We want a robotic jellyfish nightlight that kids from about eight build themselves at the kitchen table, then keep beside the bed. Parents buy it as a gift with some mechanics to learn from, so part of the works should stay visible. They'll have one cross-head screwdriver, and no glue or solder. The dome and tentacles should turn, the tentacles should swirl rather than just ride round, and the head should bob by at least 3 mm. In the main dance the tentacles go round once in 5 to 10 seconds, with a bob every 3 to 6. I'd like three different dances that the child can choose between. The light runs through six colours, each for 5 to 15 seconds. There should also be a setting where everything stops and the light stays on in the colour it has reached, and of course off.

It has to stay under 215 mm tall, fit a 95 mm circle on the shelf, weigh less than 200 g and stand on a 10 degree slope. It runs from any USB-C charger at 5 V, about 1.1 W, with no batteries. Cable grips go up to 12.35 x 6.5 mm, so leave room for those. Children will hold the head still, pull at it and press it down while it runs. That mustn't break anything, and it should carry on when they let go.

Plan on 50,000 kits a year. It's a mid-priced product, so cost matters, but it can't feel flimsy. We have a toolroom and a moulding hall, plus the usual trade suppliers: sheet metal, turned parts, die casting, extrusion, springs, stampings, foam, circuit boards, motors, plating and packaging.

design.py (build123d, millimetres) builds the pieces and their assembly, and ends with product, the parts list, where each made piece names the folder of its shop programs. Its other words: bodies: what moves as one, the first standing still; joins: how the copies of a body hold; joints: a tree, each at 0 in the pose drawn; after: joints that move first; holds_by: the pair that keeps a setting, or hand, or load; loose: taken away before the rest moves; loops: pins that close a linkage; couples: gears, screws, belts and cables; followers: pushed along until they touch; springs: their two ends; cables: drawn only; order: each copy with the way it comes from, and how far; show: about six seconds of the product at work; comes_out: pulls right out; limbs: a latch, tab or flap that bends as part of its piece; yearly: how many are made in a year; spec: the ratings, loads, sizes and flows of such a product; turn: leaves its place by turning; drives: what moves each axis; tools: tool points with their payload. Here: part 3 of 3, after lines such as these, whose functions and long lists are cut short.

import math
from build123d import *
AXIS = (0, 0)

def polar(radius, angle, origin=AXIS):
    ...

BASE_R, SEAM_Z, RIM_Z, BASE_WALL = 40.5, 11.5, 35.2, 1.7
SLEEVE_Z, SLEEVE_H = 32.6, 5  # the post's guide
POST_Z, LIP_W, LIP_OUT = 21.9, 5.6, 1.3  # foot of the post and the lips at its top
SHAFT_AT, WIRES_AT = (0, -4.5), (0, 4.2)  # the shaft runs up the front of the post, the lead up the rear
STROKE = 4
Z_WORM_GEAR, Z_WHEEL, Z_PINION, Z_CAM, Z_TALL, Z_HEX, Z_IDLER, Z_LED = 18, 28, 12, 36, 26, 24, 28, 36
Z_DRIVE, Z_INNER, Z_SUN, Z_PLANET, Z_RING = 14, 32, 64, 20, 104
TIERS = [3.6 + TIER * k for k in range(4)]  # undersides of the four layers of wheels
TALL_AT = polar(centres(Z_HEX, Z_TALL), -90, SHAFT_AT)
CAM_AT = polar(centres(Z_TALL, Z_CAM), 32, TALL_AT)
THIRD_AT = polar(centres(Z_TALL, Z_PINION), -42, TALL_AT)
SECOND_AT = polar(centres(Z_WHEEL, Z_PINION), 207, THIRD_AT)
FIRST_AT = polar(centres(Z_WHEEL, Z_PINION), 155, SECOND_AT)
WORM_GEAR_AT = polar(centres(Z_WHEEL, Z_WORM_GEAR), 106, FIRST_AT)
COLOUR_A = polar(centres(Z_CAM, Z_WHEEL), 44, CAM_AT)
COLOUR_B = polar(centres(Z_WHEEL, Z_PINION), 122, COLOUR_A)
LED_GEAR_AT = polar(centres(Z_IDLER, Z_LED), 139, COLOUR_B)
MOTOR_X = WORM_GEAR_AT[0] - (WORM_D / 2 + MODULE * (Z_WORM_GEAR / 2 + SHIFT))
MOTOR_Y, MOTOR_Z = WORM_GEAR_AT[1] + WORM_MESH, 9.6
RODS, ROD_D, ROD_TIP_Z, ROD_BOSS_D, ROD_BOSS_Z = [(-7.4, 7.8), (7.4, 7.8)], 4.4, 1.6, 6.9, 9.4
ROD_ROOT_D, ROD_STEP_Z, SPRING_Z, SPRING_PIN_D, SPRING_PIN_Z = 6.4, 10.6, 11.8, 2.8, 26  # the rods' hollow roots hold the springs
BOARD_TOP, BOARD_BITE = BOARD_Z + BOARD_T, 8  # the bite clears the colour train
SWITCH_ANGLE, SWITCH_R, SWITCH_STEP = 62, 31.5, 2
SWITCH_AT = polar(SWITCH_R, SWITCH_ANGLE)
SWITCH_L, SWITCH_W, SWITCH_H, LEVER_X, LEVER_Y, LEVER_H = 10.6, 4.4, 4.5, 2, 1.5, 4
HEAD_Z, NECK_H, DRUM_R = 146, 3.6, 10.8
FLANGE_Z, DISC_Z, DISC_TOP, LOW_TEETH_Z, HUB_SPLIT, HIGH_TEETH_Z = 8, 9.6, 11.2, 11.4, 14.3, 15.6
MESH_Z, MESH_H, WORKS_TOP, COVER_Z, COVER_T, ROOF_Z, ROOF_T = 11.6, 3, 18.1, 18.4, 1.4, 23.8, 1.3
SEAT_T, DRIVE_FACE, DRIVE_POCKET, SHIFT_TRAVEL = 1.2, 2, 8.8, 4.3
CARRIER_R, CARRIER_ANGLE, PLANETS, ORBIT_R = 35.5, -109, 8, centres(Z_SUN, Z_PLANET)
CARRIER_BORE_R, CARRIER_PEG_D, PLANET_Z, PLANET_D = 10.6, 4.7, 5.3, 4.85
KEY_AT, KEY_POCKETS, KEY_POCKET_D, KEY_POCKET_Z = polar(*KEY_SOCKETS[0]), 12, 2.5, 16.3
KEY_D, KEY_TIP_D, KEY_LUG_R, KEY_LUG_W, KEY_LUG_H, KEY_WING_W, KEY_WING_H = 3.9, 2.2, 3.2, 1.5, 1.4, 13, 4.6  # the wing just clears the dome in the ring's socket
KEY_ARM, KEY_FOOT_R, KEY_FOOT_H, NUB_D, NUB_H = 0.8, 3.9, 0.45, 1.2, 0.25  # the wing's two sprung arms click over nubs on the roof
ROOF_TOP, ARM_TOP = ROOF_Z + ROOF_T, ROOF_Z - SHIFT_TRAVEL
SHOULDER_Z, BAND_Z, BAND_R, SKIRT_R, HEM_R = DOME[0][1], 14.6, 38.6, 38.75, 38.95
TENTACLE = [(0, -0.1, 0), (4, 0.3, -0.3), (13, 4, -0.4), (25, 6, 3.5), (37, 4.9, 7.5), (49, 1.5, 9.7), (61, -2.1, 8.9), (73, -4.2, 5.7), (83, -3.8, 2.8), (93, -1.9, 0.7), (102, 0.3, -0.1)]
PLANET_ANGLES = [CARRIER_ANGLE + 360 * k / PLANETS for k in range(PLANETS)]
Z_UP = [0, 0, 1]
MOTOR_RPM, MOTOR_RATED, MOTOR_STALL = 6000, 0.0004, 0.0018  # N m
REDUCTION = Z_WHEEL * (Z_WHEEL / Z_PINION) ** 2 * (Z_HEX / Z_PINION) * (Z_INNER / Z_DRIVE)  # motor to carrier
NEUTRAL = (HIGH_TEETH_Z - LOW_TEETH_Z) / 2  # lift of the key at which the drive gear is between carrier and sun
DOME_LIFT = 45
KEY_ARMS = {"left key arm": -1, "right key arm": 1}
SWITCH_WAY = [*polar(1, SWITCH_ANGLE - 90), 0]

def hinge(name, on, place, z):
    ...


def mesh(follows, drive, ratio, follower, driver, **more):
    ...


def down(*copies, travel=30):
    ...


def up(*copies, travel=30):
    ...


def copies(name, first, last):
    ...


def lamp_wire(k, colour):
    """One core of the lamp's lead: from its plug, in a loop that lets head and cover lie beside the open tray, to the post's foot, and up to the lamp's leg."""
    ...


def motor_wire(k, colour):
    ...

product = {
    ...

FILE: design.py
    "joints": [
        {"name": "motor", "type": "hinge", "on": "frame", "moves": "motor", "at": [MOTOR_X, MOTOR_Y, MOTOR_Z], "axis": [0, -1, 0]},
        hinge("worm gear", "frame", WORM_GEAR_AT, MOTOR_Z),
        *[hinge(f"double gear {k + 1}", "frame", place, TIERS[tier])
          for k, (place, tier) in enumerate([(FIRST_AT, 0), (SECOND_AT, 1), (THIRD_AT, 2), (COLOUR_A, 3), (COLOUR_B, 2), (COLOUR_A, 1)])],
        hinge("cam", "frame", CAM_AT, TIERS[3]),
        hinge("tall gear", "frame", TALL_AT, TIERS[3]),
        hinge("idler", "frame", COLOUR_B, TIERS[0]),
        hinge("colour wiper", "frame", LED_GEAR_AT, TIERS[0]),
        {"name": "switch", "type": "slide", "on": "frame", "moves": "switch", "at": [*SWITCH_AT, BOARD_TOP + SWITCH_H], "axis": SWITCH_WAY,
         "range": [0, 2 * SWITCH_STEP], "holds_by": ["Slide switch lever-1", "Slide switch body-1"]},  # on, lock, off
        {"name": "lift", "type": "slide", "on": "frame", "moves": "lift", "at": [0, 0, RIM_Z], "axis": Z_UP, "range": [0, STROKE]},
        hinge("shaft", "lift", SHAFT_AT, POST_Z),
        # Key over the sun, as drawn: the drive gear turns the carrier, and the ring makes 168/104 of its turns.
        # Key over the carrier or the ring: the drive gear rises into the sun's 32 inner teeth, and the ring makes -64/104, or the carrier 64/168, of the sun's turns.
        {"name": "key", "type": "turn-slide", "on": "lift", "moves": "key", "at": [*KEY_AT, HEAD_Z + ROOF_Z], "axis": Z_UP,
         "range": {"turn": [0, 90], "slide": [0, 14]}, "comes_out": True, "after": {"dome": DOME_LIFT, "key.turn": 90},
         "holds_by": ["Key-1", "Top cover-1"]},
        {"name": "gear switch", "type": "slide", "on": "lift", "moves": "gear switch", "at": [*SHAFT_AT, HEAD_Z + COVER_Z], "axis": Z_UP, "range": [0, SHIFT_TRAVEL]},
        {"name": "drive gear", "type": "slide", "on": "shaft", "moves": "drive gear", "at": [*SHAFT_AT, HEAD_Z + LOW_TEETH_Z], "axis": Z_UP, "range": [0, SHIFT_TRAVEL]},
        {**hinge("sun", "lift", AXIS, HEAD_Z + MESH_Z), "after": {"key.turn": 90, "key.slide": NEUTRAL}},  # uncoupled, it turns only while the drive gear passes between the two
        hinge("orbit", "sun", AXIS, HEAD_Z + DISC_Z),  # counted from the sun, so that the planets' and the ring's ratios hold in all three modes
        *[hinge(f"tentacle {k + 1}", "orbit", polar(ORBIT_R, a), HEAD_Z + DISC_Z) for k, a in enumerate(PLANET_ANGLES)],
        hinge("ring", "orbit", AXIS, HEAD_Z + MESH_Z),  # its frame runs on the carrier's rim
        {"name": "dome", "type": "slide", "on": "ring", "moves": "dome", "at": [0, 0, HEAD_Z + BAND_Z], "axis": Z_UP, "range": [0, DOME_LIFT], "loose": True},
    ],
    "loops": [{"between": ["orbit", "lift"], "at": [0, 0, HEAD_Z + DISC_Z], "axis": Z_UP}],  # the carrier's own journal on the hub
    "couples": [
        mesh("worm gear", "motor", -1 / Z_WORM_GEAR, "Gear 18T-1", "Worm-1"),
        mesh("double gear 1", "worm gear", -Z_WORM_GEAR / Z_WHEEL, "Double gear-1", "Gear 18T-1"),
        mesh("double gear 2", "double gear 1", -Z_PINION / Z_WHEEL, "Double gear-2", "Double gear-1"),
        mesh("double gear 3", "double gear 2", -Z_PINION / Z_WHEEL, "Double gear-3", "Double gear-2"),
        mesh("tall gear", "double gear 3", -Z_PINION / Z_TALL, "Gear 26T-1", "Double gear-3"),
        mesh("shaft", "tall gear", -Z_TALL / Z_HEX, "Hexagon gear-1", "Gear 26T-1"),
        mesh("orbit", "shaft", Z_DRIVE / Z_INNER, "Planet carrier-1", "Drive gear-1"),
        *[mesh(f"tentacle {k}", "orbit", Z_SUN / Z_PLANET, f"Planet gear-{k}", "Sun gear-1", planet=True) for k in range(1, PLANETS + 1)],
        mesh("ring", "tentacle 1", Z_PLANET / Z_RING, "Ring gear-1", "Planet gear-1"),
        mesh("cam", "tall gear", -Z_TALL / Z_CAM, "Cam gear-1", "Gear 26T-1"),
        mesh("double gear 4", "cam", -Z_CAM / Z_WHEEL, "Double gear-4", "Cam gear-1"),
        mesh("double gear 5", "double gear 4", -Z_PINION / Z_WHEEL, "Double gear-5", "Double gear-4"),
        mesh("double gear 6", "double gear 5", -Z_PINION / Z_WHEEL, "Double gear-6", "Double gear-5"),
        mesh("idler", "double gear 6", -Z_PINION / Z_IDLER, "Gear 28T-1", "Double gear-6"),
        mesh("colour wiper", "idler", -Z_IDLER / Z_LED, "LED gear-1", "Gear 28T-1"),
    ],
    "limbs": [{"name": name, "of": "Key-1", "box": [[min(ends), -KEY_LUG_W, ROOF_TOP - 0.1], [max(ends), KEY_LUG_W, ROOF_TOP + KEY_FOOT_H + 1.9 * KEY_ARM]],
               "at": [KEY_AT[0] + side * (KEY_WING_W - KEY_ARM) / 2, KEY_AT[1], HEAD_Z + ROOF_TOP + KEY_FOOT_H + 1.9 * KEY_ARM], "axis": [0, side, 0], "range": [0, 8]}
              for name, side in KEY_ARMS.items() for ends in [(side * KEY_LUG_R, side * KEY_WING_W)]],
    "followers": [
        *[{"joint": name, "between": [name, "Top cover-1"], "toward": -1} for name in KEY_ARMS],
        {"joint": "lift", "between": ["Carriage-1", "Cam gear-1"], "toward": -1},
        {"joint": "gear switch", "between": ["Gear switch-1", "Key-1"], "toward": 1},
        {"joint": "drive gear", "between": ["Drive gear-1", "Gear switch-1"], "toward": 1},
    ],
    "springs": [
        *[{"copy": f"Long spring-{k + 1}", "from": ["lift", [*place, SPRING_Z]], "to": ["frame", [*place, SLEEVE_Z]]} for k, place in enumerate(RODS)],
        {"copy": "Short spring-1", "from": ["shaft", [*SHAFT_AT, HEAD_Z + FLANGE_Z]], "to": ["drive gear", [*SHAFT_AT, HEAD_Z + LOW_TEETH_Z]]},
    ],
    "drives": [{"joint": "motor", "by": ["Motor-1", "Motor shaft-1"], "rated": MOTOR_RATED, "peak": MOTOR_STALL, "speed": 6 * MOTOR_RPM}],
    "tools": [{"on": "Tentacle-1", "at": [*polar(ORBIT_R, CARRIER_ANGLE), HEAD_Z + PLANET_Z - TENTACLE[-1][0]], "payload_kg": 0}],
    # One rail: 5 V from a USB adapter at the USB-C socket, 0.21 A running, behind a resettable fuse that holds 0.5 A.
    # Motor: 0.15 A, switched by the 0.5 A slide switch, with a diode and 100 nF across it; red and black wires from the 2-pin plug.
    # Its own resettable fuse holds 0.16 A and trips by 0.37 A; stalled, the motor draws 0.40 A through both fuses (0.45 A bare).
    # RGB LED: 3 x 20 mA, anode from the switch (on and lock), each cathode through a resistor to a segment of the wiper; four wires up the post.
    # There are no brakes, encoders or sensors; the switch's lock and off positions cut the drive.
    "cables": [*[lamp_wire(k, colour) for k, colour in enumerate(("white", "red", "green", "blue"))],
               *[motor_wire(k, colour) for k, colour in enumerate(("red", "black"))]],
    "order": [
        {"put": ["Tray-1"]},
        down(*copies("Round shaft", 1, 8)),
        down("Double gear-1"), down("Gear 18T-1"), down("Double gear-2"), down("Double gear-3"),
        down("Gear 28T-1"), down("LED gear-1"), down("Double gear-6"), down("Double gear-5"), down("Double gear-4"), down("Cam gear-1"),
        down("Foam pad-1"), down("Contact plate-1"),
        {**down("Motor-1", "Motor shaft-1", "Worm-1")},
        {"group": "board", "steps": [{"put": ["Circuit board-1"]}, down("USB-C socket-1", "Lamp header-1", "Motor header-1"), down("Slide switch body-1", "Slide switch lever-1")]},
        down("@board"), down("Switch piece-1"), down("Motor plug-1"), down("Gear 26T-1"),
        down("Gear housing-1"), down(*copies("Screw", 5, 6)),
        {"group": "head and post", "steps": [
            {"group": "shaft", "steps": [{"put": ["Drive shaft-1"]}, up("Hexagonal shaft-1")]},  # pressed home on the bench
            {"put": ["Hub bottom-1"]}, down("Planet carrier-1"), down("@shaft", travel=150), down("Short spring-1"), down("Drive gear-1"),
            down("Hub top-1"), down("Sun gear-1"), down("Gear switch-1"),
            down(*copies("Planet gear", 1, PLANETS)),  # each with its pointer toward the carrier's arrow
            down("Ring frame-1"), down("Ring gear-1"), down("Top cover-1"), down(*copies("Screw", 1, 2)),
            down("RGB LED-1"), down("LED cap-1"),  # the lamp's lead goes down through the hub, plug first
            {**down("Key-1", travel=12), "turn": {"at": [*KEY_AT, HEAD_Z], "axis": Z_UP, "angle": 90}},  # it keeps the shaft down while the hexagon gear is pushed on
            {"put": ["Post left-1"], "from": [-1, 0, 0], "travel": 15}, {"put": ["Post right-1"], "from": [1, 0, 0], "travel": 15},  # they close round shaft and lead
            up("Bottom cover-1", travel=135), up(*copies("Screw", 3, 4)), up("Upper collar-1", travel=130), up("Lower collar-1"), up("Base cover-1"),
            {"group": "carriage", "steps": [{"put": ["Carriage-1"]}, down(*copies("Long spring", 1, 2))]},
            up("@carriage"), up("Hexagon gear-1"), up("Carriage keeper-1")]},
        down("Lamp plug-1"),  # on the end of the lead, with head and cover beside the tray
        down("@head and post", travel=40), up(*copies("Screw", 7, 10)),
        *[{"put": [f"Tentacle-{k + 1}"], "path": [[0, 0, -8], [*polar(45, a), 0]]} for k, a in enumerate(PLANET_ANGLES)],
        down("Dome-1", travel=45),
    ],
    "show": [{"light": True, "seconds": 0.5}, {"move": {"motor": round(360 * REDUCTION)}, "seconds": round(60 * REDUCTION / MOTOR_RPM), "steady": True}],
    "spec": {"size": [2 * BASE_R, 2 * BASE_R, 190], "grams": 160, "volts": 5, "watts": 1.1},
}
